We need a floor-standing six-axis robot arm with its tool lines already dressed from the elbow to the flange. It's for customers who load machine tools and handle castings. Payload is 60 kg, with the load's centre of gravity up to 200 mm ahead of the flange and 150 mm off its axis. They want at least 1.8 m reach to the wrist centre, the full circle round the base with no dead sector, 90°/s or better on the three big axes and 200°/s on the wrist. Repeatability should be ±0.1 mm. It must hold its load when the power fails. Plan on 1,200 a year.

The tool face is ISO 9409-1-100-6-M8. The lines to the tool are three 15 mm hoses (two water, one air), three 11 mm signal cables and one 13 mm power cable. Drives sit in a separate 400 V cabinet. Coolant gets everywhere, so motors, gears, wrist and connections need IP64. Floors take M20 anchors, and everything fixed to the floor must fit in a 1.1 m square. Keep it under 750 kg so that a normal workshop crane can place it. Wrists get crashed: a fitter should be able to swap one on site in two hours.

Aim for a works cost of about €24,000 for the arm without the cabinet. We're a normal robot builder: machining, grinding, gear cutting, sheet metal, welding, painting and assembly in house or close by. Beyond that we have the usual suppliers for forgings, extrusions, mouldings, pressings, electronics, and castings of every kind in iron, steel and light metal.

The designer's answer:

**What 60 kg at full stretch asks**

I place the shoulder axis 350 mm ahead of the base axis, with an 850 mm link and a forearm of 820 mm, offset 145 mm. That reaches 350 + 850 + √(820² + 145²) = 2,033 mm to the wrist centre. The flange is 170 mm further on.

Stretched level, with the wrist turned the worst way, the load hangs 2.08 m from the shoulder: 60 × 9.81 × 2.08 = 1.22 kN m. I estimate 1.85 kN m for the arm itself, so A2 must hold about 3.07 kN m. At the wrist the lever is √(370² + 150²) = 399 mm, which makes 235 N m on A4 and A5. A6 sees 60 × 9.81 × 0.15 = 88 N m.

**A bigger shoulder motor instead of a counterbalancer**

The A2 reducer is 192 to 1 and I take 85% efficiency. The 20 N m motor used on A1 and A3 would give 20 × 192 × 0.85 = 3.26 kN m, only 6% over an estimated load. A counterbalancer would cure that, but it adds a heavy, serviced assembly. A longer 24 N m motor gives 3.92 kN m and weighs 2.7 kg more, so I take that. At 3,300 rpm it also turns the joint at 103°/s. Its 5.5 kW leaves only 15.9 N m there, or 2.6 kN m at the joint, so fast lifts at full stretch draw on its overload; their duty cycle has to be worked out before release.

**Six motors and six cycloidal units**

Bought cycloidal units carry their own angular-contact bearings, so a joint needs little more than a pilot bore and two screw rings.

- A1, 141 to 1: 2.4 kN m rated and 7.2 kN m peak, against about 3 kN m estimated for acceleration. Its bearings take 11 kN m of tilt; I estimate the static load at 5 kN m.
- A3, 141 to 1: the unit limits it to 1.6 kN m, against about 0.98 kN m estimated.
- A4, 69 to 1: 323 N m. A5, 73 to 1: 341 N m. Both face 235 N m, which leaves 88 and 106 N m for the wrist's own weight; that is still to be summed.
- A6, 55 to 1: 210 N m against 88 N m.

Every motor has a brake. A2's holds 28 × 192 = 5.4 kN m at the joint. The link is clamped to the A2 unit by twelve M16 screws on a 220 mm circle: 12 × 110 kN × 0.15 × 0.11 m = 21.8 kN m of friction, against the 8.8 kN m peak.

**Wrist motors behind the elbow**

The three wrist motors weigh 25 kg. Out at the wrist they would add about 25 × 9.81 × 1.1 = 270 N m to both A2 and A3, and thicken the part that reaches into machines. I put them behind the elbow, where they help to balance the forearm. Three concentric shafts run forward: an outer tube for A4, a middle tube for A5 and a 15 mm centre shaft for A6.

A4 and A5 come in over 5MGT belts on 48-tooth pulleys: 16 N m / 38.2 mm = 419 N of pull. In the wrist, mitre gears and two more belts take the A5 and A6 drives to the pitch axis; the harder belt pulls 16 / 28.6 mm = 559 N. At 30 N per mm of width, the 20 and 25 mm belts bear 600 and 750 N. The belt supplier must confirm that figure. Gears and pulleys are keyed and also bonded, so that reversing torque finds no play.

**A wrist that slides out**

If the shafts ended in the pulleys, a wrist swap would mean opening and retensioning the rear belts. Instead they end in greased splines of 60, 34 and 16 teeth, which slide out of two hubs and a coupling. Those stay in the forearm with belts and motors. With the hose unclamped from the flange, twelve M6 screws free the wrist.

**More than one turn at the base**

A fixed stop and a dog always leave a dead sector. Here the dog pushes a trailing stop 22° along a groove either way until it meets a crash damper, which allows ±185° of working travel. I estimate 1.9 kJ in the stretched arm at full speed. The damper takes 60 kN × 40 mm = 2.4 kJ, so the arm stands after 32 mm. It is good for one full blow and is then renewed.

**Iron low down, aluminium further out**

Base, column and link are sand-cast ductile iron. Aluminium would save mass that the 750 kg limit doesn't ask for, and the cost aim decides against it. The link's weight acts on a short lever, and iron is over twice as stiff. Forearm, motor carrier, wrist and swivel housings are sand-cast A356, because iron there would weigh 2.6 times as much at the far end of the link. At 1,200 a year patterns and drilling jigs pay back easily. The large castings have walls of about 8 to 9 mm, draft of a little over 1°, and 3 mm of stock on their main machined faces.

Guards, brackets and the hose plate are laser-cut sheet, with few bends and no press tools. The hose holders are moulded in glass-filled polyamide, all eight halves from one tool.

Eight M20 anchors stand on a 708 mm circle. I allow for 22 kN m of tilt at the floor in an emergency stop, so the worst one pulls 22 / (4 × 0.354) = 15.5 kN. That tilt is twice what the A1 bearings take in service, so their supplier must confirm that they stand it for a moment.

**Cables inside, tool lines outside**

Six motor cables and six resolver cables leave a sealed box at the rear through a potted gland. They make a rolling loop inside a drum round the base, which takes up A1. Four pairs then climb a conduit in the link's open channel to the elbow.

The seven tool lines run in a 77 mm hose. The forearm's nose is full of shafts, so the hose goes outside: a loop on a plate over the forearm, a guide, a free length that winds round the wrist as A4 turns, and a rod clamped to the flange. The loop is corrugated conduit; the free length is soft sleeve, because it bends more tightly.

**Building and servicing it**

The column gets its reducers and goes on to the base, screwed up from below; then come the A1 and A2 motors, link and forearm. The wrist is built on the bench and goes on after the rear belts and motors. Cables, drum and dress pack follow. Each rear belt has two windows, through which it is guided on and its tension is measured by its note. A pin through reamed holes holds each axis at a known angle for calibration. Three M16 threads in the column take hoist rings.

**Check against the brief**

- Payload: to be tested. A2 holds about 3.07 of 3.92 kN m, on estimated masses.
- Reach: met, 2,033 mm.
- Full circle: met, 370°.
- Speed: met for each axis moving alone; the slowest are A2 at 102°/s and A5 at 245°/s.
- Repeatability: to be tested.
- Holding without power: met by brake rating on every axis; A2 has 5.4 kN m against 3.07, A3 3.9 against 0.98, A4 and A5 at least 0.48 against 0.24 plus the wrist, and A6 0.28 against 0.09.
- Separate 400 V cabinet: met, it feeds all six motors through the connector box.
- Tool face: met, six M8 on a 100 mm circle, with a 63 mm recess and an 8 mm pin hole.
- Tool lines: met, all seven carried from the elbow to the flange.
- Mass: met at 680 kg, of which the dress pack's 15 kg is an estimate.
- Floor space: met, about 960 × 840 mm including the disc over the drum.
- IP64: to be tested on motors, gears, wrist and connector box. The drum and the forearm's cable way are open to the air.
- Wrist swap in two hours: to be tested.
- Cost: not costed; a full costing against €24,000 must come before release. Iron castings, flat sheet parts, bought gear units and no counterbalancer serve it.

The outside hose costs some freedom. A4 and A6 together must stay within 360°. A5 passes −75° only with the hose rod turned aside. A3 passes −92° only with the hose inlet set 90 mm inward by hand. The centre shaft's whirling speed, estimated at 4,700 rpm against 2,950 in use, also needs a test.

design.py (build123d, millimetres) builds the pieces and their assembly, and ends with product, the parts list, where each made piece names the folder of its shop programs. Its other words: bodies: what moves as one, the first standing still; joins: how the copies of a body hold; joints: a tree, each at 0 in the pose drawn; stops: copies that meet at the end of a range; couples: gears, screws, belts and cables; followers: pushed along until they touch; order: each copy with the way it comes from, and how far; show: about six seconds of the product at work; stands: false if it is held, hung or bolted down; mounted: what a wall, door or bench holds; yearly: how many are made in a year; spec: the ratings, loads, sizes and flows of such a product; drives: what moves each axis; tools: tool points with their payload; harnesses: wires and cables with their ends, holds and runs, cut to length; tolerances: datums, sizes and fits that matter, by piece. Part 1 of 6:

FILE: design.py
"""Six-axis industrial robot, 60 kg, with a hose dress pack.

Each link is drawn in its own frame: the arm points to -y, the link arm stands on -x, and the origin lies on the link's axis.
Shapes are tables: a PROFILE is (radius, place on the axis, corner radius), an OUTLINE is the circles (u, v, r) that it wraps,
and ROWS are the sections of a loft.
"""
import math
from bisect import bisect
from contextlib import contextmanager
from functools import cache
from itertools import accumulate
from typing import NamedTuple

from build123d import *
from build123d.topology import SkipClean


# ---------------------------------------------------------------- axes
SHOULDER = (-350, 815)  # A2 ahead of A1, and above the floor
LINK_LENGTH = 850
FOREARM_LENGTH = 820
ELBOW_RISE = 145  # A4 above A3
FLANGE_REACH = 170
POSE = {"A1": 5.4, "A2": -54.7, "A3": 95.7, "A4": 318.5, "A5": -14.2, "A6": 8}  # as the controller reads it
TRAVEL = {"A1": (-185, 185), "A2": (-135, 35), "A3": (-120, 158), "A4": (-350, 350), "A5": (-119, 119), "A6": (-350, 350)}
SPEED = {"A1": 128, "A2": 102, "A3": 128, "A4": 260, "A5": 245, "A6": 322}
MAIN_AXES, WRIST_AXES = ("A1", "A2", "A3"), ("A4", "A5", "A6")
PAYLOAD = 60
# At these angles a reamed hole in each link lines up with one in the next, and the mastering pin, which has a diamond tip, goes through both
MASTERING = {"A1": -15, "A2": -90, "A3": 140, "A4": 0, "A5": 0, "A6": 0}
MAIN_PIN, WRIST_PIN = 8, 6

BASE = Location()
COLUMN = Rot(0, 0, POSE["A1"])
LINK = COLUMN * Pos(0, *SHOULDER) * Rot(POSE["A2"] + 90, 0, 0)
FOREARM = LINK * Pos(0, 0, LINK_LENGTH) * Rot(POSE["A3"] - 90, 0, 0)
WRIST_ZERO = FOREARM * Pos(0, -FOREARM_LENGTH, ELBOW_RISE)
WRIST = WRIST_ZERO * Rot(0, -POSE["A4"], 0)
SWIVEL = WRIST * Rot(POSE["A5"], 0, 0)
FLANGE = SWIVEL * Rot(0, -POSE["A6"], 0)


class Side(NamedTuple):
    """A flat face square to an axis: the way it looks, and its place on that axis. u and v are the other two coordinates, in the order x, y, z."""
    way: str
    level: float
    frame: Location = Location()

    def out(self, h):
        return self._replace(level=self.level + (h if self.way[0] == "+" else -h))

    def back(self):
        return self._replace(way="+-"[self.way[0] == "+"] + self.way[1])

    def point(self, u, v, h=0):
        place = [u, v]
        place.insert("XYZ".index(self.way[1]), self.out(h).level)
        return (self.frame * Pos(*place)).position

    def at(self, u=0, v=0, h=0):
        origin = self.point(u, v, h)
        return Location(Plane(origin, x_dir=self.point(u + 1, v, h) - origin, z_dir=self.point(u, v, h + 1) - origin))


def polar(r, angle, at=(0, 0)):
    return at[0] + r * math.cos(math.radians(angle)), at[1] + r * math.sin(math.radians(angle))


def ring(d, angles, at=(0, 0)):
    """Places on a circle: at the angles given, or that many, evenly spaced and straddling the u axis."""
    if isinstance(angles, int):
        angles = [(k + 0.5) * 360 / angles for k in range(angles)]
    return [polar(d / 2, a, at) for a in angles]


def grid(us, vs):
    return [(u, v) for u in us for v in vs]


def moved(spots, at):
    return [(u + at[0], v + at[1]) for u, v in spots]


def oblong(u0, u1, v0, v1, r):
    return [(u0 + r, v0 + r, r), (u1 - r, v0 + r, r), (u1 - r, v1 - r, r), (u0 + r, v1 - r, r)]


def disc(d, at=(0, 0)):
    return [(*at, d / 2)]


# ---------------------------------------------------------------- shop sizes
DRAFT = 1.3
STOCK = 3  # on cast faces that are machined
LEAD = 0.5  # lead-in chamfer
SHAFT_CHAMFER = 0.4
SLIP = 0.04  # play of a spigot in its H7 bore
TIGHT = 0.01  # a bearing's journal, over its nominal size
HUB_PLAY = 0.04  # an F7 keyed bore, over its nominal size
CAP_TIGHT = 0.06
BOND = 0.03  # play of a bearing that is bonded in its seat
PITCH = {3: 0.5, 4: 0.7, 5: 0.8, 6: 1, 8: 1.25, 10: 1.5, 12: 1.75, 16: 2, 20: 2.5}
CLEAR = {3: 3.4, 4: 4.5, 5: 5.5, 6: 6.6, 8: 9, 10: 11, 12: 13.5, 16: 17.5, 20: 22}
HEAD = {3: 5.5, 4: 7, 5: 8.5, 6: 10, 8: 13, 10: 16, 12: 18, 16: 24}  # ISO 4762
SOCKET = {3: 2.5, 4: 3, 5: 4, 6: 5, 8: 6, 10: 8, 12: 10, 16: 14}
SPOT = {5: 10, 6: 11, 8: 15, 10: 18, 12: 20, 16: 26, 20: 40}  # spot faces and counterbores
BUTTON = {5: (9.5, 2.75, 3), 6: (10.5, 3.3, 4)}  # ISO 7380: head, height, socket
NUT = {5: (8, 4.7), 6: (10, 5.2), 8: (13, 6.8), 20: (30, 18)}  # ISO 4032
BOLT = {6: (10, 4)}  # ISO 4017
WASHER = {8: (16, 8.4, 1.6), 20: (37, 21, 3)}  # ISO 7089
BEARINGS = {"6001": (12, 28, 8), "6702": (15, 21, 4), "6802": (15, 24, 5), "6805": (25, 37, 7), "6806": (30, 42, 7), "6808": (40, 52, 7), "6810": (50, 65, 7), "6812": (60, 78, 10), "6905": (25, 42, 9)}
STOCK_BEARINGS = ("6001", "6802", "6805")
FLOAT = 1.5  # room beside the outer ring of a bearing that carries no thrust
KEY_SECTIONS = {4: (4, 2.5, 1.8), 5: (5, 3, 2.3), 6: (4, 2.5, 1.6)}  # DIN 6885 A by width: height, depth in the shaft and in the hub; the tubes take the low form of part 3
KEY_WIDTHS = {12: 4, 15: 5, 22: 6, 30: 6, 40: 6, 50: 6, 60: 6}  # by the shaft's diameter
KEY_SIZES = {"Key": (5, 14), "Long key": (4, 25), "Pulley key": (4, 18), "Tube key": (6, 18), "Short tube key": (6, 14)}  # width, length
SET_SCREW = (5, 8)  # ISO 4026; it stands opposite the key
SEALS = {"Shaft seal": (50, 72, 8), "A4 input seal": (60, 75, 8), "Middle tube seal": (32, 40, 5), "Centre shaft seal": (15, 22, 4),
         "Hollow shaft seal": (25, 35, 7), "Inner shaft seal": (13, 19, 3), "Swivel seal": (55, 63, 5)}  # shaft, seat, width
SEAL = SEALS["Shaft seal"]  # under the main motors
SEAL_TRACK = (50, 55, 20)  # a hardened inner ring on the belt case's journal, for the swivel seal to run on
OIL_PLUG = (14, 1.5, 12, 19, 3, 6)  # DIN 908: thread, pitch, length, collar, its thickness, socket
WRIST_PLUG = (10, 1, 8, 14, 3, 5)
MAIN_CORD, SMALL_CORD = (3, 2.4, 4), (2, 1.5, 2.8)  # O-rings: cord, and the groove's depth and width
DOWEL = (5, 12)


# ---------------------------------------------------------------- motors and reducers, bought
class Motor(NamedTuple):
    name: str
    square: float
    corner: float  # across the flange's corners
    flange: float
    spigot: float
    circle: float
    screw: int
    shaft: tuple  # diameter, length
    key: tuple  # width, length, height above the shaft
    body: float
    length: float
    rotor: float
    rated: float
    peak: float
    amps: float
    grams: tuple  # housing, stator, rotor, brake, resolver
    slide: float = 0  # oblong holes in the flange let it move so far each way
    step: float = 0  # the flange is so much narrower than the body, on each side


BELT_SHIFT = 1.5  # the A4 and A5 motors slide so far each way, to take on and tension their belts
MAIN_MOTOR = Motor("AC servo motor 155 mm, 4 kW, 400 V, 20 Nm, 60 Nm peak, with 24 V holding brake 28 Nm and resolver",
                   155, 200, 12, 130, 165, 10, (32, 58), (10, 45, 3), 200, 260, 84, 20, 60, 13, (5000, 7500, 5000, 2200, 300))
SHOULDER_MOTOR = MAIN_MOTOR._replace(name="AC servo motor 155 mm, long stack, 5.5 kW at 3300 rpm, 400 V, 24 Nm, 72 Nm peak, with 24 V holding brake 28 Nm and resolver",
                                     body=225, length=285, rated=24, peak=72, amps=14, grams=(5500, 8900, 5800, 2200, 300))
WRIST_MOTOR = Motor("AC servo motor 120 mm, long stack, 1.7 kW, 400 V, 5.5 Nm, 16 Nm peak, with 24 V holding brake 7 Nm and resolver, oblong flange holes",
                    120, 142, 9, 95, 115, 8, (19, 40), (6, 28, 2.5), 210, 236, 58, 5.5, 16, 3.7, (2500, 3500, 2000, 900, 200), BELT_SHIFT, 5)
ROLL_MOTOR = WRIST_MOTOR._replace(name="AC servo motor 120 mm, 1.4 kW, 400 V, 4.5 Nm, 13 Nm peak, with 24 V holding brake 5 Nm and resolver, oblong flange holes",
                                  body=154, length=180, rated=4.5, peak=13, amps=3, grams=(1900, 2600, 1500, 700, 200))
SMALL_MOTORS = (WRIST_MOTOR, ROLL_MOTOR)
MOTOR_GROUPS = {"Main": (MAIN_MOTOR, ("A1", "A3")), "Shoulder": (SHOULDER_MOTOR, ("A2",)), "Wrist": (WRIST_MOTOR, ("A4", "A5")), "Roll": (ROLL_MOTOR, ("A6",))}
MOTOR_SOCKET = (26, 22)  # M23: diameter, height
MOTOR_SEAM = 1.2  # between the stator's housing and the brake's


class Reducer(NamedTuple):
    """A cycloidal unit. Lengths run back from its output face."""
    ratio: int
    output: float
    spigot: float
    nose: float
    flange: tuple  # diameter, front, back
    pilot: tuple  # diameter, length
    body: tuple  # diameter, length overall
    case_screw: int
    case_holes: list
    output_screw: int
    output_holes: list
    rated: int  # N m
    grams: int  # with its oil
    tilt: int  # N m that its main bearings carry in service


REDUCERS = {
    "A1": Reducer(141, 250, 110, 280, (325, 52, 82), (284, 18), (280, 137), 12, ring(304, 16), 16, ring(190, 12), 4900, 57000, 11000),
    "A2": Reducer(192, 280, 130, 310, (370, 22, 50), (310, 18), (304, 132), 12, ring(340, 24), 16, ring(220, 12), 4400, 64000, 8800),
    "A3": Reducer(141, 204, 100, 232, (280, 22, 44), (228, 18), (222, 113), 12, ring(256, 16), 12, ring(170, 16), 1600, 26000, 3900),
    "A4": Reducer(69, 126, 90, 144, (172, 31, 43), (140, 10), (138, 89), 6, ring(157, [a + q for q in range(0, 360, 90) for a in (22, 35, 59)]), 8, ring(106, 10), 400, 6500, 1200),
    "A5": Reducer(73, 124, 70, 150, (184, 22, 33), (140, 10), (132, 54), 6, ring(166, [180 + s * a for s in (1, -1) for a in (38, 62, 89, 98, 142, 165)]),
                  8, ring(102, [h + a for h in (0, 180) for a in (-30, -10, 10, 30, 70, 90, 110)]), 400, 5500, 1200),
    "A6": Reducer(55, 96, 50, 126, (154, 19, 31), (120, 8), (92, 76), 6, ring(140, [q + a for q in range(45, 360, 90) for a in (-18, 0, 18)]), 6, ring(78, 12), 250, 4000, 600)}
SPIGOT_HEIGHT = 4
EFFICIENCY = 0.85
OUTPUT = {"A1": Side("-Z", 333), "A2": Side("-X", -142), "A3": Side("-X", -185), "A4": Side("-Y", 240), "A5": Side("-X", -86), "A6": Side("-Y", -148)}
CASE_SEAT = {axis: OUTPUT[axis].out(-unit.flange[2]) for axis, unit in REDUCERS.items()}
MOTOR_SEAT = {"A1": Side("+Z", 494), "A2": Side("+X", 30), "A3": Side("+X", -12), "A4": Side("+Y", 228), "A5": Side("+Y", 259), "A6": Side("+Y", 312)}
SEAL_DEPTH = 16  # the seal's seat under a main motor's flange
SLEEVE = (6, 66)  # a main input sleeve starts and ends so far from the motor's flange
DRAW_BOLT = (12, 80, 28)  # it holds a main input on its motor's shaft: thread, grip, depth of the shaft's DIN 332 centre thread
BONDED_SEAL = (18, 12.7, 1.5)  # under its head
A6_SNOUT = (60, 46)  # behind its gears the A6 case narrows round the input's bearings: diameter, from
PIN_CIRCLES = {"A4": 157, "A6": 140}  # the mastering pin passes the case's flange at the bottom of its screw circle
A4_PLUGS = ((0, 270), 71, -17)  # filler and drain in the case: angles, seat, place
SEAL_COVER = (138, 10, 3)  # on the back of the A4 case: diameter, thickness, spigot
SEAL_COVER_SCREWS = ring(131, 6)

# ---------------------------------------------------------------- base
FOOT = Side("-Z", 0)
DECK = 120
FOOT_RING = (368, 20, 44)  # radius, underside, top: the base stands on a foot under each anchor, and on its inner wall
FOOT_PAD = 46
BASE_PROFILE = [(0, -3), (300, -3), (300, FOOT_RING[1]), FOOT_RING[:2], (367.4, FOOT_RING[2], 6), (296.5, FOOT_RING[2], 5), (294.6, DECK, 8), (150, DECK, 20), (138, 336), (0, 336)]
BASE_ROOM = [(0, -45), (357, -45), (359, FOOT_RING[1]), (358.5, 36, 4), (297, 36, 4), (297, -3), (288, -3), (286, 111, 4), (141, 111, 22), (129, 303, 10), (52, 303), (50, 373), (0, 373)]
BASE_RIB = [(137, 200), (137, 108), (225, 8), (292, 8), (292, 116), (146, 116)]
RIB, RIB_ANGLE = 8, 22.5
LUG_ANGLES = (0, 90, 180, 270)
LUG_SPAN = 23.5
LUG_PROFILE = [(290, FOOT_RING[1]), (382, FOOT_RING[1]), (380.5, 80, 10), (347, DECK - 0.5, 4), (290, DECK - 0.5)]
LUG_ROOMS = [(10.5, 368, 84), (10, 349, 108), (12.5, 333, 109), (21.5, 322, 110)]  # half angle, radius, height
LUG_RAIL = (9, [(323, 110), (339.4, 110), (338.5, 150, 2), (324, 150, 3)])  # the drum is screwed to it
ANCHOR_ANGLE = 17  # from the middle of its lug
ANCHORS = ring(708, [a + s * ANCHOR_ANGLE for a in LUG_ANGLES for s in (-1, 1)])
ANCHOR_SEAT = Side("+Z", 48)
ANCHOR_SCALLOP = (361, 29)  # its centre's radius, and its own; it runs out through the lug's end
ANCHOR_HEIGHT = 88
LOCATING_HOLES = (ring(712, (0, 180)), 20, 20, 38)  # for a round and a diamond pin in the foundation: places, diameter, depth, boss
BASE_SPOT = Side("-Z", 306)
# A1's oil leaves through its carrier into a way in the base, whose plug stands behind the drum's front half
DRAIN = (8, (0, -70), 319)  # diameter, place of the port, height of the way
DRAIN_PAD = Side("-Y", -136)
DRAIN_RING = 14  # bore of the O-ring round the port
HAND_HOLE_ANGLES = (45, 135, 225, 315)
HAND_HOLE = (104, 102)  # width, top
HAND_COVER = (296.8, 1.5, 20.5, 49, 117)  # radius, thickness, half angle, bottom, top
HAND_COVER_SCREWS = (15.5, 64)  # half angle, height
DRUM = (339.2, 6, DECK, 468)  # radius, thickness, bottom, top; the bend of the cable loop rolls along its inside
DRUM_GAP = 0.2  # degrees at each end of a half
DRUM_SCREWS = ((4.5, 90, 175.5), 135)  # angles along a half, height
BOX_PAD = Side("+Y", 385)
BOX_SCREWS = grid((-45, 45), (35, 75))
BOX_BACKING = ([(-58, 380), (-58, 357, 5), (58, 357, 5), (58, 380)], 90)  # metal behind their threads, and its height
LOOP_RADIUS = 272  # of the cable loop in the drum
LOOP_BUNDLE = 37
LOOP_ANGLE = 82
LOOP_AIM = LOOP_ANGLE - 25  # both clamps lead the loop inward, which widens its bend
LOOP_PAD = Side("+Z", DECK + 2)

# A1 turns more than once round, so its dog pushes a trailing stop along a groove until that meets a crash damper.
# Stretched out with its payload at full speed, the arm and its rotor carry 1.9 kJ: 32 mm of the damper's stroke at 60 kN, or 12 degrees
STOP_ANGLE = 90
STOP_BAY = (82, [(130, 112), (207, 112), (202, 336), (130, 336)])  # a bay on the pedestal that carries the groove: half angle, profile
STOP_BAY_ROOM = (78, [(150, DECK, 20), (198, DECK, 4), (194.5, 277, 10), (141.3, 277, 6)])
STOP_BAY_PRINTS = (ring(356, (45, 90, 135)), 34)  # holes in the deck that hold its core
STOP_BAY_CEILING = [(110, 277), (135, 235), (137, 235), (137, 310), (109, 310)]  # metal under the groove's inner wall
STOP_GROOVE = (145, 54, 44)  # radius, width, depth
STOP_PLAY = 0.5
TRAILING_STOP = (16, 43.5, 68, 142)  # half angle, foot, height, where its tooth starts; the foot runs under the reducer's carrier
STOP_DOG = (141.5, 180, 40, 24, 49, 18)  # radii, half angle, foot, height, half the tooth's width
DOG_SEAT = 14  # of its screws
DOG_DOWEL = (12, 36)  # two take the blow into the reducer's flange
DOG_PLAY = 0.2  # of the dowels in the flange, so that both go in
DOG_PINS = ring(304, (67.5, 112.5))
DOG_LEAD = 15  # degrees from the dog's middle to the trailing stop's, when their flanks lie on each other
A1_BUFFER = (40, 80, 40, 4)  # diameter, length, stroke, radius of the nose's edge
A1_BUFFER_FOOT = (34, 20, 42, 30)  # width, length, height, screw seat
A1_BUFFER_RADIUS = 158  # its axis touches this circle at half stroke
A1_BUFFER_POCKET = 48
OVERRUN = 2  # degrees from the end of A1's range to the damper
STOP_TRAVEL = TRAVEL["A1"][1] + OVERRUN - 180 + DOG_LEAD
A1_BUFFER_NOSE = (A1_BUFFER_RADIUS - A1_BUFFER[0] / 2 + A1_BUFFER[3], A1_BUFFER[2] / 2 - A1_BUFFER[3])
A1_BUFFER_ANGLE = STOP_TRAVEL + TRAILING_STOP[0] + math.degrees(math.atan2(*A1_BUFFER_NOSE[::-1]) + math.asin(A1_BUFFER[3] / math.hypot(*A1_BUFFER_NOSE)))
A1_BUFFER_BACK = A1_BUFFER[1] - A1_BUFFER[2] / 2
GROOVE_FLOOR = OUTPUT["A1"].back().out(-STOP_GROOVE[2])
GROOVE_ENDS = ring(2 * STOP_GROOVE[0], [STOP_ANGLE + way * (A1_BUFFER_ANGLE + math.degrees(A1_BUFFER[2] / 2 / A1_BUFFER_RADIUS)) for way in (-1, 1)])
A1_PIN = (186, 180, 545)  # in the column: radius, angle, top of its boss
A1_PIN_SEAT = polar(A1_PIN[0], A1_PIN[1] + MASTERING["A1"])
PIN_GUIDE = (22, 3, 16, 30, 10, 58)  # it leads the pin down to the base: diameter, gap under it, spigot, its length, upper bore, reamed length
GUIDE_TIGHT = 0.04

BRACKET_THICKNESS = 6
BOX_LIFT = 81  # on its bracket the box leaves a spanner's way to the rear anchor nuts
BOX_AT = Pos(0, BRACKET_THICKNESS, BOX_LIFT)
BOX_BRACKET = oblong(-62, 62, 20, 172, 8)
FRAME_EARTH = (0, 55)  # M8, for the protective conductor of 10 mm2 that runs beside the cabinet's cables
BOX = (-190, 150, 15, 240)
BOX_RIM = Side("+Y", 525)
BOX_WALL, BOX_CORNER = 6, 16
BOX_ENTRY = (-130, 87)
BOX_END = Side("+X", BOX[1] + 2)
POWER_SOCKET = (468, 87)
POWER_CUTOUT = (35, 82)  # size 16B bulkhead housing
EARTH = (Side("+Y", 408), [(18, 55), (-18, 55)])
EARTH_LUG = (12, 1, 5.6, 12, 18)  # ring, its thickness, barrel, from, to
LOCK_WASHER = (11.8, 6.1, 1.6)  # DIN 127 B
DATA_SOCKET = (470, 180)
LID_THICKNESS = 3
GASKET = 3  # foam, before the lid squeezes it
LID_SPACER = (10, 2)
LID_SCREWS = grid((BOX[0] + 12, BOX[1] - 12), (BOX[2] + 12, BOX[3] - 12))
BOARD = (170, 100, 1.6)
BOARD_CORNER = 3
BOARD_SEAT = Side("+Y", 405)
BOARD_AT = (15, 170)
BOARD_HOLES = grid((-BOARD[0] / 2 + 5, 0, BOARD[0] / 2 - 5), (-BOARD[1] / 2 + 5, BOARD[1] / 2 - 5))

CONDUIT, CONDUIT_HOLE = 48, 60
GLAND = 37  # round the whole bundle
GLAND_NECK = 20
GLAND_CUP = (54, 48, -8, 6)  # it holds the potting: outside, inside, from, to
GLAND_RING = 64  # bore of the O-ring under its flange
CLAMP = (98, 30, 80, 78)  # conduit clamp: width, length, height, screw spacing
FITTING = (78, 6, 62)  # conduit flange: square, thickness, screw spacing
FITTING_HOLES = grid((-FITTING[2] / 2, FITTING[2] / 2), (-FITTING[2] / 2, FITTING[2] / 2))
COLLAR_EARS = (41, 9, 31)  # on the elbow flange's clamp collar: screws from the axis, half thickness, place
CLIP = (56, 20, 40, 42)  # cable clamps, as CLAMP
CLIP_BORES = (17, 29)

# ---------------------------------------------------------------- column
DISC_SEAT = Side("-Z", 481)
DISC = (836, 348, 6)  # outside, hole, thickness
DISC_SCREWS = ring(380, 8)
SHOULDER_RADIUS = 250
COLUMN_OUTLINE = [(-374, 500, 17), (143, 500, 17), (120, 525, 40), (*SHOULDER, SHOULDER_RADIUS + 2), (-452, 515, -60)]
COLUMN_LEFT = -122
COLUMN_RIGHT = (122, 0.1)  # at the shoulder's height, and how it widens downward
COLUMN_WALL = 8
COLUMN_HUB = [(0, 409), (170, 409), (170, 472), (203, 477), (205, 496, 5), (120, 504), (0, 506)]
HUB_FLATS = 201  # the casting rests on them while it is machined
COLUMN_HUB_ROOM = [(0, 370), (139, 370), (139, 429), (143.5, 433), (143.5, 474, 5), (112, 478), (112, 520), (0, 520)]
MOTOR_BAY = ([(-104, 512), (230, 512), (230, 700), (-40, 990), (-104, 990)], -102, 98)
A2_POT = [(0, -130), (196, -130), (196, -60, 8), (167, -52, 8), (165, 30, 8), (138, 32, 6), (140, 170), (0, 170)]
A2_ROOM = [(0, -165), (183, -165), (185, -95), (152, -95), (152, -77), (158, -73), (157, 14, 10), (24, 14), (24, 33), (129, 33, 5), (132, 190), (0, 190)]
A2_RECESS = 376
A2_OIL = ring(206, (90, 270), SHOULDER)  # filler and drain
SCALLOP_ANGLES = (133, 227)
SCALLOP = [(-100, 224), (0, 229), (75, 247)]  # x, radius of the floor
SCALLOP_WIDTH = 40
SCALLOP_SCREWS = ring(474, SCALLOP_ANGLES, SHOULDER)  # they blank the threads for travel limiters
A2_STOP_ANGLES = (133, 355)
A2_STOP = (202, 224, 20, -146)  # radii, half width, top
COLUMN_CLIP_SEAT = (Side("+X", 152), (10, 640))
# Three threads take hoist rings. Folded to A2 -135 and A3 155, the robot has its centre of gravity 70 or more inside their triangle.
LIFT_THREAD = (16, 27, 36, 54)  # thread, depth, seat, boss
LIFT_TOP = (Side("+Z", 1063), (70, SHOULDER[0]))
LIFT_CHEEKS = [(Side("-X", -134), (-30, 620)), (Side("+X", 155), (85, 545))]
RISER = (-277, -172)
HOOD = (-324, -132, -243, -101, 50, 3, 24)  # x, x, front, back, height, thickness, foot
HOOD_NOTCH = -202  # its back wall ends here, at the column's flange
HOOD_SCREWS = grid((-290, -160), (HOOD[2] - 14,)) + grid((-290, -220), (HOOD[3] + 14,))
RISER_SLOT = [(-268, -160, 42), (-255, -135, 31)]
BRANCH_HOLE = (polar(LOOP_RADIUS, 112), 50)

# ---------------------------------------------------------------- link arm
ELBOW = (0, LINK_LENGTH)
LINK_OUTLINE = [(0, 0, 200), (750, 640, -600), (*ELBOW, 166), (-750, 640, -600)]
LINK_PARTING = -200
LINK_INNER = [(-152, -260), (-152, 330, 900), (-166, 640, 30), (-182, 668, 20), (-182, 1080)]  # x, z
LINK_EDGE = [(-232, -260), (-246, -140), (-288, 0), (-338, 160), (-362, 320), (-367, 480), (-359, 640), (-338, 780), (-298, 900), (-256, 1015), (-232, 1080)]
LINK_EDGE_LEAN = 0.07  # the front wall stands higher than the rear one
LINK_FLOOR = [(-225, -260), (-225, 60, 200), (-275, 240, 200), (-275, 590, 200), (-236, 720, 100), (-236, 1080)]
LINK_NOTCH = [(-400, -300), (-243, -300), (-243, 40, 30), (-400, 130)]  # in the rear wall, for the conduit
LINK_WALL = 9
LINK_CUPS = [((0, 0), 176, -167), (ELBOW, 150, -205)]  # centre, radius, floor
LINK_SPOTS = {"A2": Side("-X", -166), "A3": Side("-X", -204)}
LINK_PRINT = ((0, 535), 70)
LINK_CLAMP_SEAT = Side("-X", -279)
LINK_CLAMP = 340
BUFFER = (84, 36, 26, 44)  # length, width, height, screw spacing
BUFFER_SCREW = 12
BUFFER_DOWEL = (16, 30)  # it takes the blow off the screws
A2_BUFFER = (Side("+X", -152), 194, 204)  # seat, radius, angle
A2_WEDGE = (181, 212, 243, 7, 17.5)  # from the axis: back, foot, tip; the tip's height, half angle
A3_BUFFER = (OUTPUT["A3"].back(), 186, 270)
ELBOW_RELIEF = 414
RELIEF_BACKING = (4, 40, 24)  # keeps the inner wall whole behind that relief: how far it passes the rim, then the length and fall of its taper
A2_PIN = (222, A2_STOP_ANGLES[1])  # radius and angle, in an ear of the link and in the column's rear stop lug
A3_PIN = 186  # radius, in the link and in the forearm's lower stop lug
LINK_EARTH = (-62, 500)
LINK_PAD = (oblong(-146, -122, 576, 604, 4), -152)  # a cast pad on the inner face
LINK_COVER = (160, 225, 605, 2, 22)  # over the conduit: width, from, to, thickness, depth of its sides
LINK_COVER_SCREWS = grid((-60, 60), (250, 295))
LINK_POSTS = LINK_COVER_SCREWS + [LINK_EARTH]
STANDOFF = (10, 85, 10, 12)  # hexagon, length, stud, depth of its thread

# ---------------------------------------------------------------- forearm
FOREARM_ROWS = [(-220, -55, 345, 76, 6), (-165, -55, 345, 76, 5.5), (-90, -58, 332, 82, 4.5), (0, -60, 300, 92, 3.4), (100, -42, 270, 99, 2.8),
                (200, 14, 254, 103, 2.3), (290, 43, 247, 102, 2), (420, 52, 238, 93, 2), (545, 60, 230, 85, 2)]  # ahead, bottom, top, half width, fullness
FOREARM_WALL = 8
FOREARM_NOSE = Side("-Y", CASE_SEAT["A4"].level - FOREARM_LENGTH)
FOREARM_BACK = Side("+Y", 212)
SHAFT_AT = (0, ELBOW_RISE)
FOREARM_HUB = [(0, -176), (152, -176, 4), (156, 0), (154.5, 62, 22), (0, 62)]
FOREARM_HUB_ROOM = [(0, -106), (145, -106, 8), (147, 0), (146, 53, 14), (0, 53)]
A3_WAIST = [(124, -66, 12), (106, -46, 8)]  # behind the reducer the hub narrows toward the motor's flange
A3_NECK = ([(170, -100), (124, -100, 6), *A3_WAIST, (106, -35, 4), (114, -28, 4), (114, -9, 5), (170, -9)], 20)  # that waist lies open below this height
A3_POT = [(0, -120), (124, -120), *A3_WAIST, (106, -32, 8), (111, -22, 8), (113, 130), (0, 130)]  # 7 clear of the outer tube
A3_ROOM = [(0, -215), (138, -215), (140, -144), (111, -144), (111, -126), (117, -122), (116, -68, 10), (97, -48, 8), (97, -28, 5), (24, -28), (24, -9), (104, -9), (107, 150), (0, 150)]
A3_RECESS = 286
A3_OIL = ring(182, (0, 270))  # filler and drain
A3_STOP_ANGLES = (182, 140)
A3_STOP = (142, 197, 13, -176, -90)  # radii, half width, ends
A3_GUSSET = [(0, -180), (210, -180), (210, -160), (148, -104), (0, -104)]  # the lower lug runs out into the hub
NOSE_ROOM = [(0, -580), (67, -580), (67, -524), (71, -520), (71, -508), (78, -498), (0, -498)]
BEARING_WALL = (155, 183)
WALL_BOSS = [(0, ELBOW_RISE + z, 46) for z in (-10, 10)]
WALL_HOLE = 72
RETAINER = (2, 45, 7)  # it shuts the outer hub's bearings in their seat: thickness, radius, radius of its ears
RETAINER_SCREWS = ring(96, (65, 115, 245, 295))
BELT_FLOOR = 181
# Each rear belt has a window on either side, from the middle of its span to its motor's pulley, with a land all round: A4's in the forearm, A5's in the carrier
BELT_WINDOW = (22, 70)
WINDOWS = {"A4": (76.5, (194, ELBOW_RISE - 95)), "A5": (62, (230, ELBOW_RISE + 95))}  # face, middle
WINDOW_COVER = (34, 96, 2)
WINDOW_SCREWS = grid((0,), (-42, 42))
BELT_CENTRES = 130
BELT_ROOM = [(0, ELBOW_RISE - BELT_CENTRES, 50), (0, ELBOW_RISE + BELT_CENTRES, 50)]
INLET_PAD = (Side("-X", -116), (-328, 186))
SHAFT_GUARD = (32, 39, -410, -190)  # an arch that keeps the cables off the shafts: radii, ends
CABLE_WINDOW = ((-215, 195), 56)
FOREARM_CLIP_SEAT = (Side("+X", 102), (-60, 190))
PLATE_RISE = 14
PLATE_FRAME = Pos(0, -310, 250) * Rot(PLATE_RISE, 0, 0)
PLATE_SEAT = Side("+Z", 0, PLATE_FRAME)
PLATE_PADS = [(75, 0, 98), (56, 462, 498)]  # half width, from, to
PLATE_SCREWS = grid((-38, 38), (68, 480))

WRIST_MOTOR_AT = {"A4": (0, ELBOW_RISE - BELT_CENTRES), "A5": (0, ELBOW_RISE + BELT_CENTRES), "A6": SHAFT_AT}
CARRIER_OUTLINE = oblong(-76, 76, -55, 345, 48)
CARRIER_SPOT = Side("+Y", 223)
CARRIER_SCREWS = grid((-63, 63), [ELBOW_RISE + z for z in (-158, -33, 33, 158)])
CARRIER_DOWELS = grid((-63, 63), (ELBOW_RISE - 10,))
CARRIER_ROOF = (241, 250)  # over the A5 belt
TOWER = 106

# ---------------------------------------------------------------- wrist drive; places along the forearm are taken from the wrist centre
class Stage(NamedTuple):
    """A belt on two equal pulleys."""
    teeth: int
    belt: float  # its width
    width: float  # of a pulley, over its flanges


# The belts bear the motors' peak torque. Each span is set to 210 N at the rear, and in the wrist to 280 N on A5 and 230 N on A6.
BELT = (5, 1.31, 0.572, [(0.56, 1.85), (1.04, 1.5), (1.41, 0.71), (1.7, 0)])  # 5MGT: pitch, back, land, half a tooth
PULLEY = (1.5, 2, 3.4)  # flange, groove depth and width
REAR_STAGE = Stage(48, 20, 25)
SIDE_STAGE = Stage(36, 25, 30)
SIDE_BELT = 565
ROLLER = (40, SIDE_STAGE.belt + 2, 24, 2.5, 3, 22)  # eccentric tension roller: diameter, width, hub, collar, throw, screw seat
ROLLER_SCREW = (68, 13.5)  # of the A6 belt; the A5 belt has the same, turned about the middle of the case
REAR_PULLEY = {"A4": 1007, "A5": 1034}
CROSS = 185  # the cross shaft, behind the wrist centre
MITRES = {"A5": (2.5, 28, 12), "A6": (2, 22, 9)}  # module, teeth, face
BACKLASH = 0.12
# The wrist is an exchange unit: its three shafts end in greased splines, and slide out of two hubs and a coupling that stay in the forearm with the belts and motors.
SPLINE = (0.8, 20, 0.06, 0.2, 10)  # involute: module, pressure angle, backlash, room over the tips, the hob's run-out
SPLINES = {"outer": (60, 962, 983), "middle": (34, 1036, 1058), "centre": (16, 1069, 1089)}  # teeth, from, to
SPLINE_TIPS = {name: SPLINE[0] * (teeth + 2) for name, (teeth, *_) in SPLINES.items()}
OUTER_TUBE = (38, [(50 + TIGHT, 292, 341), (52, 341, 954), (SPLINE_TIPS["outer"], 954, 983)])  # bore, then diameter, from, to
MIDDLE_TUBE = (20, [(30 + TIGHT, 216, 243), (32, 243, 254), (33, 254, 976), (30 - BOND, 976, 985), (SPLINE_TIPS["middle"], 985, 1058)])
CENTRE_SHAFT = (0, [(15 - BOND, 200, 1061), (SPLINE_TIPS["centre"], 1061, 1089)])
STEADY_SEAT = 96  # the middle tube is bored so deep for the centre shaft's two rear bearings, which lift its whirling speed to 1.6 times the motor's
# Each hub: its steps, where its spline lies, the bore beside that, and the mouth and length of its funnel. The splines meet in turn, the centre one first.
HUBS = {"outer": ([(65, 960, 983), (60 + TIGHT, 983, 1047)], (967, 988), 52 + BOND, (60, 7)),
        "middle": ([(40 + TIGHT, 988, 995), (43, 995, 1040), (40 + TIGHT, 1040, 1063)], (1038, 1058), 31, (36, 5))}
HUB_KEYS = {"outer": ("Tube key", 1015), "middle": ("Short tube key", 1055)}
# The middle tube's pulley is a cup that reaches over the outer hub, so that the rear bearing between the hubs stands under its belt.
CUP = (62, 43.5, 1, 52)  # recess, the collar on that bearing's inner ring and its length, the boss behind
INNER_SHAFT = (0, [(12 + TIGHT, -66, -28), (13, -28, 120), (12 - BOND, 120, 159)])
HOLLOW_SHAFT = (14, [(22 + TIGHT, 17, 42), (25 + TIGHT, 42, 88), (22 + TIGHT, 88, 119)])
KEY_PLACES = {"outer": [("Tube key", 316)], "middle": [("Short tube key", 228.5)], "centre": [("Key", 208.5)],
              "inner": [("Long key", -43), ("Pulley key", 135)], "hollow": [("Tube key", 31.5), ("Tube key", 103.5)]}
BLIND_KEYWAY = 22  # the A6 cross gears' keyway ends here, behind the teeth
# Under each lip the shaft is induction-hardened to 52 HRC and plunge-ground.
SEAL_TRACKS = {"middle": (244, 253), "centre": (219, 229), "inner": (10, 27), "hollow": (49, 59)}
COUPLING = (40, 1065, 1112)
COUPLING_SCREW = 1102

# ---------------------------------------------------------------- wrist
WRIST_ROWS = [(-248, -71, 71, 71, 2), (-215, -77, 76, 72, 2.2), (-185, -82, 78, 73, 2.5), (-140, -87, 78, 74, 3.1), (-100, -90, 78, 74, 3.8), (-70, -90, 78, 74, 4)]  # ahead, near, far, half height, fullness
WRIST_WALL = 9
CHEEK = Side("-X", -116)
CHEEK_ROWS = [(0, -119, 72), (86, -119, 70), (146, -84, 62), (186, -62, 48)]  # behind the axis, outer face, half height
CHEEK_EDGE = 7
CHEEK_RECESS = (128, 10)
THROAT = [(0, -88.5, 78, 96), (90, -90.6, 96, 146)]  # height, the cheek's inner face, where it ends, the throat's depth
CAP_SEAT = Side("-X", -84)
BLACK_CAP = (58, 6)
CAP_CENTRE = 3  # depth of its centre hole
NEAR_BEARING = -58
FAR_SIDE = Side("+X", 80)
WRIST_ROOM = (-54, 60)  # the oil room, from the cheek to the far wall
CASE_PILOT = 80
WRIST_BUFFER = (0, 106, 16, 30)  # x, distance along the A6 axis at the end of A5's travel, height, diameter
BUFFER_GAP = 95  # from that axis to the buffer's seat
BUFFER_STUD = (8, 12)
BUFFER_BOSS = [(0, 8), (25, 8), (23, -6, 4), (11, -11, 4), (10, -26, 4), (0, -26)]  # under the seat, so that its thread ends blind outside the oil
PITCH_CAP = (74, 9, 10)  # head, its height, plug
WRIST_OIL = (Side("-Z", -70.5), grid((-12, 8), (CROSS,)))  # filler and drain, on the crown of the body, where their seats clean up
A4_PIN_LUG = (oblong(-13, 13, 210, 236, 5), -88, Side("+Y", 234.5))  # outline, bottom, seat
GAUGE_NOTCH = (3.3, 2, 14)  # in the cheek's rim, facing the gauge block: radius, depth, length

CASE_RADIUS = 55  # the belt case and its cover
CASE_ROOM = 39
CASE_FLOOR = 88
CASE_RIM = Side("+X", 122)
COVER_TOP = 163
COVER_BEARING = 151
CASE_SCREWS = [(138, -14), (130, 24)]
CASE_SCREW_BOSS = (8, 6)  # in the wrist body, drawn out to its wall, so that their threads end blind outside the oil: radius, height
A5_PIN = (-47.5, 0)
COVER_LONG_SCREWS = ring(95, (-110, -40, 40, 110), (CROSS, 0))
COVER_SHORT_SCREWS = ring(95, (140, 220)) + grid((55,), (-47.5, 47.5))
COVER_DOWELS = [(10, 47.5), (115, -47.5)]
HOLLOW_BEARINGS = (42, CASE_FLOOR - BEARINGS["6905"][2])  # the stronger one stands beside the pulley

SWIVEL_DRUM = [(0, -58), (92, -58), (92, -40, 4), (77, -18, 10), (73, 40, 40), (56, 78, 8), (0, 84)]  # the A5 case's threads end blind in the slope behind the flange
SWIVEL_BARREL = [(0, -124), (77, -124), (77, -45, 40), (55, 0), (0, 0)]
SWIVEL_ROOM = [(0, -115), (90, -115), (90, -56), (67, -56), (67, -28, 6), (63, 36, 30), (48, 59, 6), (25, 59), (25, 115), (0, 115)]
BARREL_ROOM = [(0, -155), (57, -155), (57, -104), (50, -96), (50, -20), (0, -20)]
A5_LAND = [(-62, -99), (-37, -93, 4), (-37, 0), (-62, 0)]  # metal left in that room, so that the A5 pilot is whole all round its O-ring
SWIVEL_FAR = Side("+X", 76)
GAUGE_SEAT = Side("-X", -82)
GAUGE = (40, 18, 6, -103, 28)  # length, width, height, place, screw spacing; it takes the holder of the dial gauge that feels the cheek's notch
SWIVEL_OIL = (Side("-Z", -72.5), grid((-8, 18), (0,)))  # filler and drain

# ISO 9409-1-100-6-M8
TOOL_FACE = Side("-Y", -FLANGE_REACH)
TOOL_HOLES = ring(100, range(0, 360, 60))
TOOL_PIN = (polar(50, 90), 8)
TOOL_RECESS = (63, 7)
TOOL_RIM = (125, 6)
TOOL_COLLAR = 152

# ---------------------------------------------------------------- dress pack
HOSE = 77
PLATE_THICKNESS = 4
PLATE_LENGTH = 740
PLATE_OUTLINE = [(-100, 8, 4), (40, 8, 10), (188, 150, 20), (185, PLATE_LENGTH, 60), (-86, PLATE_LENGTH)]
PLATE_FLANGE = (250, 26, 60)  # where it starts, its width, its angle
PLATE_RELIEF = 6  # the notch at which the bend ends
PLATE_SPARE_HOLES = grid((-17, 17), (31,))
HOLDER = (130, 96, 40, 62)  # outside, bore, length, flat
HOLDER_WALL = 3
HOLDER_SCREW = (56, 12)  # from the axis, and the seat above the split
HOLDER_HOLES = (-17, 0, 17)
INLET = (-174, (14, 122))
INLET_SLIDE = 90  # set inward so far, the holders pass the link arm
INLET_SCREWS = grid((-88,), (52, 84))
NUT_STRIP = [(*at, 8) for at in INLET_SCREWS]
INLET_OUTLINE = [(-204, -6, 8), (-76, -6, 8), (-76, 61, 3), (-136, 61, 6), (-136, 75, 6), (-76, 75, 3), (-76, 142, 8), (-204, 142, 8)]
GUIDE = ((180, 66), -32)  # place, and angle of the hose
GUIDE_SCREWS = [(112, 105), (140, 135)]
SLEEVE_COLLAR = 104
CUFF, CUFF_BEND = 8, 55  # each sleeve ends in an elbow of that radius, and a straight cuff that grips the hose
INLET_SLEEVE = ((0, INLET[1][1] - INLET[1][0]), 30, 90)  # places of its holders, its elbow's angle, and the way that points, from z toward x
END_SLEEVE = ((0,), 55, 135)
CLAMP_RING = (93, 20, 115, 14, 104, 1)  # radius, thickness, ears: reach, height, screws; half the slit
RING_FLAT = 92
ROD = (22, 26, 146, 310, 12)  # diameter, foot, top of the foot, end, thread
ROD_FLATS = (22, 100, 116)  # for a spanner: across, from, to
ROD_AT = -158
SADDLE = (48, 26, 17, 33, 232)  # length, width, height, screw spacing, place on the rod
TAIL_FRAME = Pos(SADDLE[2] + BRACKET_THICKNESS + HOLDER[3], -150, 263) * Rot(25, 0, 0)  # the hose's end on the flange
COMB_OUTLINE = [(-62, -94), (-48, -94, 2), (-48, -88, 4), (42, -88, 4), (42, -66, 4), (-48, -66, 4), (-48, -40, 2), (-62, -40)]
COMB_ACROSS = (-36, 26)
COMB_SCREWS = [(-55, -20), (-80, -20)]
# Each line: colour, diameter, place in the insert, length out of it at the inlet and at the flange, coupling at the flange
LINES = [("blue", 15, (-24, -19), 60, 90, (24, 24)), ("red", 15, (1, -24), 50, 105, (24, 24)), ("green", 15, (25, -17), 45, 88, (24, 26)),
         ("grey", 11, (-28, 12), 30, 112, None), ("grey", 11, (-13, 12), 30, 116, None), ("grey", 11, (2, 12), 75, 120, None), ("orange", 13, (23, 14), 40, 92, (20, 52))]
FLUID_LINES = 3  # the first of them are hoses, the rest cables
LINE_BORE, NIPPLE_BORE = 10, 7
INLET_FLIP = 50  # the inlet's insert is that of the flange, turned over about a line at this angle
TIE = (4.8, 1.2, 5, 10)  # one on each line at the inlet: width, thickness, head, distance from the insert
TIE_TURNS = (0, 0, 0, 0, -45, 0, 0)  # the heads, from pointing outward
TIES = {15: "Hose tie", 11: "Signal line tie", 13: "Tool cable tie"}
SLEEVE_RIBS = (43, 46, 3, 8)  # between the inlet's two holders: root, crest, how many, width


# ================================================================ shapes
def corners(points):
    """The outline of a polygon whose corners are (u, v) or (u, v, radius)."""
    if sum(a[0] * b[1] - b[0] * a[1] for a, b in zip(points, points[1:] + points[:1])) < 0:
        points = points[::-1]
    circles = []
    for before, corner, after in zip(points[-1:] + points[:-1], points, points[1:] + points[:1]):
        here = Vector(*corner[:2])
        a, b = (Vector(*before[:2]) - here).normalized(), (Vector(*after[:2]) - here).normalized()
        r = corner[2] if len(corner) > 2 else 0
        centre = here + (a + b) * (r / abs(a.cross(b).Z)) if r else here
        circles.append((centre.X, centre.Y, r if b.cross(a).Z > 0 else -r))
    return circles

def outline(circles, point, inset=0):
    """The wire that wraps the circles anticlockwise (a negative radius is a hollow), drawn by point(u, v); inset shrinks it all round."""
    circles = [(u, v, r - inset) for u, v, r in circles]
    on = lambda c, a: point(*polar(c[2], a, c))
    if len(circles) == 1:
        centre, start, quarter = point(*circles[0][:2]), on(circles[0], 0), on(circles[0], 90)
        return Wire.make_circle(circles[0][2], Plane(centre, x_dir=start - centre, z_dir=(start - centre).cross(quarter - centre)))
    pairs = list(zip(circles, circles[1:] + circles[:1]))
    normals = [math.degrees(math.atan2(b[1] - a[1], b[0] - a[0]) - math.acos(max(-1, min(1, round((a[2] - b[2]) / math.dist(a[:2], b[:2]), 12))))) for a, b in pairs]
    edges = []
    for k, (a, b) in enumerate(pairs):
        sweep = (normals[k] - normals[k - 1]) % 360 - 360 * (a[2] < 0)
        if a[2]:
            edges.append(Edge.make_three_point_arc(on(a, normals[k - 1]), on(a, normals[k - 1] + sweep / 2), on(a, normals[k])))
        if (on(a, normals[k]) - on(b, normals[k])).length > 1e-4:
            edges.append(Edge.make_line(on(a, normals[k]), on(b, normals[k])))
    return Wire(edges)


def prism(axis, circles, start, end, frame=Location()):
    side = Side("+" + axis, start, frame)
    return Solid.extrude(Face(outline(circles, side.point)), side.point(0, 0, end - start) - side.point(0, 0))


def drafted(axis, circles, start, end, parting, inset=0, draft=DRAFT, frame=Location()):
    """A prism that is widest at the parting."""
    levels = [start, parting, end] if min(start, end) < parting < max(start, end) else [start, end]
    slope = math.tan(math.radians(draft))
    return Solid.make_loft([outline(circles, Side("+" + axis, h, frame).point, inset + slope * abs(h - parting)) for h in levels], ruled=True)


def turned(axis, profile, at=(0, 0), start=0, arc=360):
    point = lambda r, h: Side("+" + axis, h).point(*polar(r, start, at))
    return Solid.revolve(Face(outline(corners(profile), point)), arc, Axis(point(0, 0), point(0, 1) - point(0, 0)))


def rod(axis, d, start, end, at=(0, 0)):
    return prism(axis, disc(d, at), start, end)


def ridged(solid, side, pull, at=(0, 0)):
    """The solid, ending STOCK beyond a face that lies along the pull, in a ridge at the parting that gives it draft."""
    top, box = side.point(*at, STOCK + 1.5), Vector(*(a == pull for a in "XYZ"))
    for way in (1, -1):
        solid = solid.split(Plane(top, z_dir=side.point(0, 0, 1) - side.point(0, 0) + box * way * math.tan(math.radians(DRAFT))), Keep.BOTTOM)
    return solid


def radial(inner, outer, half, angle, at=(0, 0), r=6):
    """An oblong that points outward from at."""
    return [(*polar(math.hypot(u, v), angle + math.degrees(math.atan2(v, u)), at), r) for u, v, _ in oblong(inner, outer, -half, half, r)]


def section(x, y0, y1, z0, z1, n, slope):
    """The outline across X at x, widest at z = 0. n: 2 an ellipse, 6 nearly square. Both halves lean in by slope, the draft."""
    y, half, edges = (y0 + y1) / 2, (y1 - y0) / 2, []
    for high in (z1, z0):
        lean = slope * abs(high)
        turns = [k * math.pi / 400 for k in range(401)]
        rise = [abs(math.sin(t)) ** (2 / n) if 0 < k < 400 else 0 for k, t in enumerate(turns)]
        fine = [Vector(x, y + (half - lean * r) * math.copysign(abs(math.cos(t)) ** (2 / n), math.cos(t)), high * r) for t, r in zip(turns, rise)]
        run = [0, *accumulate((b - a).length for a, b in zip(fine, fine[1:]))]
        spots = [(bisect(run, s := run[-1] * k / 16) - 1, s) for k in range(1, 16)]
        points = [fine[0], *(fine[i] + (fine[i + 1] - fine[i]) * ((s - run[i]) / (run[i + 1] - run[i])) for i, s in spots), fine[-1]]
        ways = [Vector(0, -lean, way * high).normalized() * (run[-1] / 16) for way in (1, -1)]
        edges.append(Edge.make_spline(points, ways, parameters=list(range(17)), scale=False))
    return Wire(edges)


def even(rows, count=16):
    """Rows at even steps, on curves that pass through the given ones and never overshoot them."""
    steps = [b[0] - a[0] for a, b in zip(rows, rows[1:])]
    rates = [[(v - u) / h for u, v in zip(a, b)] for a, b, h in zip(rows, rows[1:], steps)]
    slopes = [rates[0], *([2 * p * q / (p + q) if p * q > 0 else 0 for p, q in zip(a, b)] for a, b in zip(rates, rates[1:])), rates[-1]]
    out = []
    for i in range(count):
        s, k = i * sum(steps) / (count - 1), 0
        while k < len(steps) - 1 and s > steps[k]:
            s, k = s - steps[k], k + 1
        t, h = s / steps[k], steps[k]
        out.append([(1 + 2 * t) * (1 - t) ** 2 * a + t * (1 - t) ** 2 * h * p + t * t * (3 - 2 * t) * b + t * t * (t - 1) * h * q
                    for a, b, p, q in zip(rows[k], rows[k + 1], slopes[k], slopes[k + 1])])
    return out


def body(rows, at, wall=0):
    """A smooth solid along the X of plane at, through rows (x, y0, y1, half height, n); with wall, the room inside it."""
    slope = math.tan(math.radians(DRAFT + 0.3))
    return Solid.make_loft([at * section(x, y0 + wall, y1 - wall, wall - half, half - wall, n, slope) for x, y0, y1, half, n in even(rows)])


def folded(blank, thickness, bends):
    """Sheet from its flat blank (a face on XY). Each bend is (x where it starts, angle, inner radius), across the blank along y; a positive angle folds up."""
    place, start, parts = Location(), -5000, []
    strip = lambda a, b: (blank & Face(outline(oblong(a, b, -5000, 5000, 0), Vector))).faces()
    for x, angle, r in bends + [(5000, 0, 0)]:
        parts += [place * Solid.extrude(face, (0, 0, thickness)) for face in strip(start, x)]
        if angle:
            start = x + allowance(angle, r, thickness)
            span = Compound(strip(x + 0.01, start - 0.01)).bounding_box()
            hinge = Vector(x, 0, thickness + r if angle > 0 else -r)
            edge = Face(outline(oblong(span.min.Y, span.max.Y, 0, thickness, 0), Side("+X", x).point))
            parts.append(place * Solid.revolve(edge, abs(angle), Axis(hinge, (0, -angle, 0))))
            place = place * Pos(hinge) * Rot(0, -angle, 0) * Pos(-hinge) * Pos(x - start, 0, 0)
    return parts


def k_factor(r, thickness):
    return 0.38 if r <= thickness else 0.43 if r <= 3 * thickness else 0.5


def allowance(angle, r, thickness):
    return math.radians(abs(angle)) * (r + k_factor(r, thickness) * thickness)


def blank(circles, *holes):
    """A flat face on XY, with holes that are outlines too."""
    return Face(outline(circles, Vector), [outline(hole, Vector) for hole in holes])


# ================================================================ machined features
class Cut(NamedTuple):
    name: str
    kind: str
    side: Side
    solids: list
    sizes: dict


CUTS = []  # the features of the piece that was machined last, in order: its programs are written from this list


@contextmanager
def machining(piece):
    """The features named inside are taken out of the piece, one after another."""
    CUTS.clear()
    yield
    part = piece.part
    with SkipClean():
        for cut in CUTS:
            part = part.cut(*cut.solids)
    add(part, mode=Mode.REPLACE)


def take(name, kind, side, solids, **sizes):
    CUTS.append(Cut(name, kind, side, solids if isinstance(solids, list) else [solids], sizes))


def mill(name, side, circles, height=2 * STOCK + 2, island=None):
    """Clears an outline down to a face; island is the diameter of a spigot that stays in its middle."""
    room = prism(side.way[1], circles, side.level, side.out(height).level, side.frame)
    if island:
        room -= side.at(*circles[0][:2], -1) * Solid.make_cylinder(island / 2, height + 2)
    take(name, "mill", side, room, circles=circles, height=height, island=island)


def bore(name, side, d, depth, at=(0, 0), lead=LEAD):
    """An H7 seat with its lead-in."""
    profile = [(0, 0), (d / 2 + lead, 0), *[(d / 2, -lead)] * bool(lead), (d / 2, -depth), (0, -depth)]
    take(name, "bore", side, side.at(*at) * turned("Z", profile), d=d, depth=depth, at=at, lead=lead)


def ease(name, side, d, size, at=(0, 0)):
    """The lead-in of a spigot, which has its full diameter from this face down."""
    take(name, "ease", side, side.at(*at) * turned("Z", [(d / 2 - size, size), (d / 2 + 1, -1), (d / 2 + 1, size)]), d=d, size=size, at=at)


def groove(name, side, circles, depth):
    """A curved slot with round ends."""
    take(name, "groove", side, prism(side.way[1], circles, side.out(-depth).level, side.out(1).level), circles=circles, depth=depth)


def drill(name, side, spots, d, depth):
    take(name, "drill", side, [side.at(*spot, -depth) * Solid.make_cylinder(d / 2, depth + STOCK) for spot in spots], spots=spots, d=d, depth=depth)


def spot(name, side, spots, d, height):
    """Spot faces or counterbores, down to a face."""
    take(name, "spot", side, [side.at(*spot) * Solid.make_cylinder(d / 2, height) for spot in spots], spots=spots, d=d, height=height)


def pilot(d, wide, depth, deeper):
    """A hole of diameter wide whose drill, of diameter d, goes deeper and ends in its point."""
    return turned("Z", [(0, 1), (wide / 2, 1), (wide / 2, -depth), (d / 2, -depth), (d / 2, -depth - deeper), (0, -depth - deeper - 0.18 * d)])


def tap(name, side, spots, d, depth, pitch=None):
    pitch = pitch or PITCH[d]
    hole = pilot(round(d - pitch, 1), d, depth, 2 * pitch)
    take(name, "tap", side, [side.at(*spot) * hole for spot in spots], spots=spots, d=d, depth=depth, pitch=pitch, deeper=2 * pitch)


def ream(name, side, spots, d, depth):
    hole = pilot(d - 0.2, d, depth, 1)
    take(name, "ream", side, [side.at(*spot) * hole for spot in spots], spots=spots, d=d, depth=depth, deeper=1)


def round_side(r, angle):
    """The face that touches an upright cylinder at that angle; its v is z."""
    return Side("+X", r, Rot(0, 0, angle))


def motor_holes(motor, at=(0, 0)):
    return ring(motor.circle, 4, at)


def clamp_holes(size, at, angle=0):
    return ring(size[3], (angle, angle + 180), at)


def buffer_holes(buffer, at=(0, 0)):
    return ring(BUFFER[3], (buffer[2] + 90, buffer[2] - 90), polar(buffer[1], buffer[2], at))


def pin_place(axis, at=(0, 0)):
    return polar(PIN_CIRCLES[axis] / 2, 270, at)


def wrist_ports(side, spots):
    d, pitch, length, collar, *_ = WRIST_PLUG
    spot("oil plug seats", side, spots, collar + 2, 6)
    tap("oil ports", side, spots, d, length + 6, pitch)


def case_seat(axis, at=(0, 0), depth=14, beyond=4):
    """What a casting needs for a reducer's case: pilot bore and threads."""
    unit = REDUCERS[axis]
    bore(f"{axis} reducer pilot", CASE_SEAT[axis], unit.pilot[0], unit.pilot[1] + beyond, at, 1)
    tap(f"{axis} reducer threads", CASE_SEAT[axis], moved(unit.case_holes, at), unit.case_screw, depth)


def motor_seat(axis, at, oil):
    """A main motor's pilot, seal seat and threads, and the oil ports beside it."""
    seat = MOTOR_SEAT[axis]
    bore("motor pilot", seat, MAIN_MOTOR.spigot, 4, at)
    bore("shaft seal seat", seat.out(-4), SEAL[1], SEAL_DEPTH - 4, at, 1)
    bore("shaft hole", seat.out(-SEAL_DEPTH), SEAL[0] + 4, 12, at, 0)
    tap("motor threads", seat, motor_holes(MAIN_MOTOR, at), MAIN_MOTOR.screw, 21)
    tap("oil ports", seat, oil, OIL_PLUG[0], 20, OIL_PLUG[1])


def motor_bosses(axis, at):
    """Inside the oil room: metal round the motor's threads and the seal."""
    face = MOTOR_SEAT[axis].level
    return [rod("X", 26, face - 32, face, spot) for spot in motor_holes(MAIN_MOTOR, at)] + [turned("X", [(24, face - 21), (44, face - 21), (48, face - 10), (24, face - 10)], at)]


# ================================================================ base
def sector(profile, angle, half):
    """A part of a ring about z, with draft on its two ends, from the base's parting."""
    part = turned("Z", profile, start=angle - half - 4, arc=2 * half + 8)
    for way, up in grid((1, -1), (1, -1) if min(z for r, z, *_ in profile) < FOOT_RING[1] else (1,)):
        part = part.split(Plane((0, 0, FOOT_RING[1]), z_dir=(*polar(1, angle + way * (half + 90)), up * math.tan(math.radians(DRAFT)))), Keep.BOTTOM)
    return part


LOOP_CLAMP = polar(LOOP_RADIUS, LOOP_ANGLE)
GROOVE_OUTLINE = [(*GROOVE_ENDS[0], STOP_GROOVE[1] / 2), (0, 0, STOP_GROOVE[0] + STOP_GROOVE[1] / 2), (*GROOVE_ENDS[1], STOP_GROOVE[1] / 2), (0, 0, STOP_GROOVE[1] / 2 - STOP_GROOVE[0])]


def buffer_frame(way):
    """Its x points outward through the damper's axis."""
    return Rot(0, 0, STOP_ANGLE + way * A1_BUFFER_ANGLE)


def buffer_pocket(way):
    return oblong(A1_BUFFER_RADIUS - A1_BUFFER_POCKET / 2, A1_BUFFER_RADIUS + A1_BUFFER_POCKET / 2, *sorted((way * A1_BUFFER_BACK, -way * (A1_BUFFER[2] / 2 + 6))), 6.5)


A1_BUFFERS = [buffer_frame(way) * GROOVE_FLOOR.at(A1_BUFFER_RADIUS, way * (A1_BUFFER_BACK - A1_BUFFER_FOOT[1] / 2)) * Rot(0, 0, 90 - 90 * way) for way in (-1, 1)]


def base_feet(top):
    """One under each anchor, and one round each locating hole."""
    return [drafted("Z", disc(d, at), -STOCK, top, FOOT_RING[1]) for spots, d in ((ANCHORS, FOOT_PAD), LOCATING_HOLES[::3]) for at in spots]


def anchor_scallop(angle, way):
    centre, r = ANCHOR_SCALLOP
    floor = ANCHOR_SEAT.level + 1.5
    room = drafted("Z", [(*polar(centre, angle + way * a), r) for a in (ANCHOR_ANGLE, LUG_SPAN + 3)], floor, DECK + 5, floor, draft=-2)
    return room.fillet(4, room.faces().sort_by(Axis.Z)[0].edges())
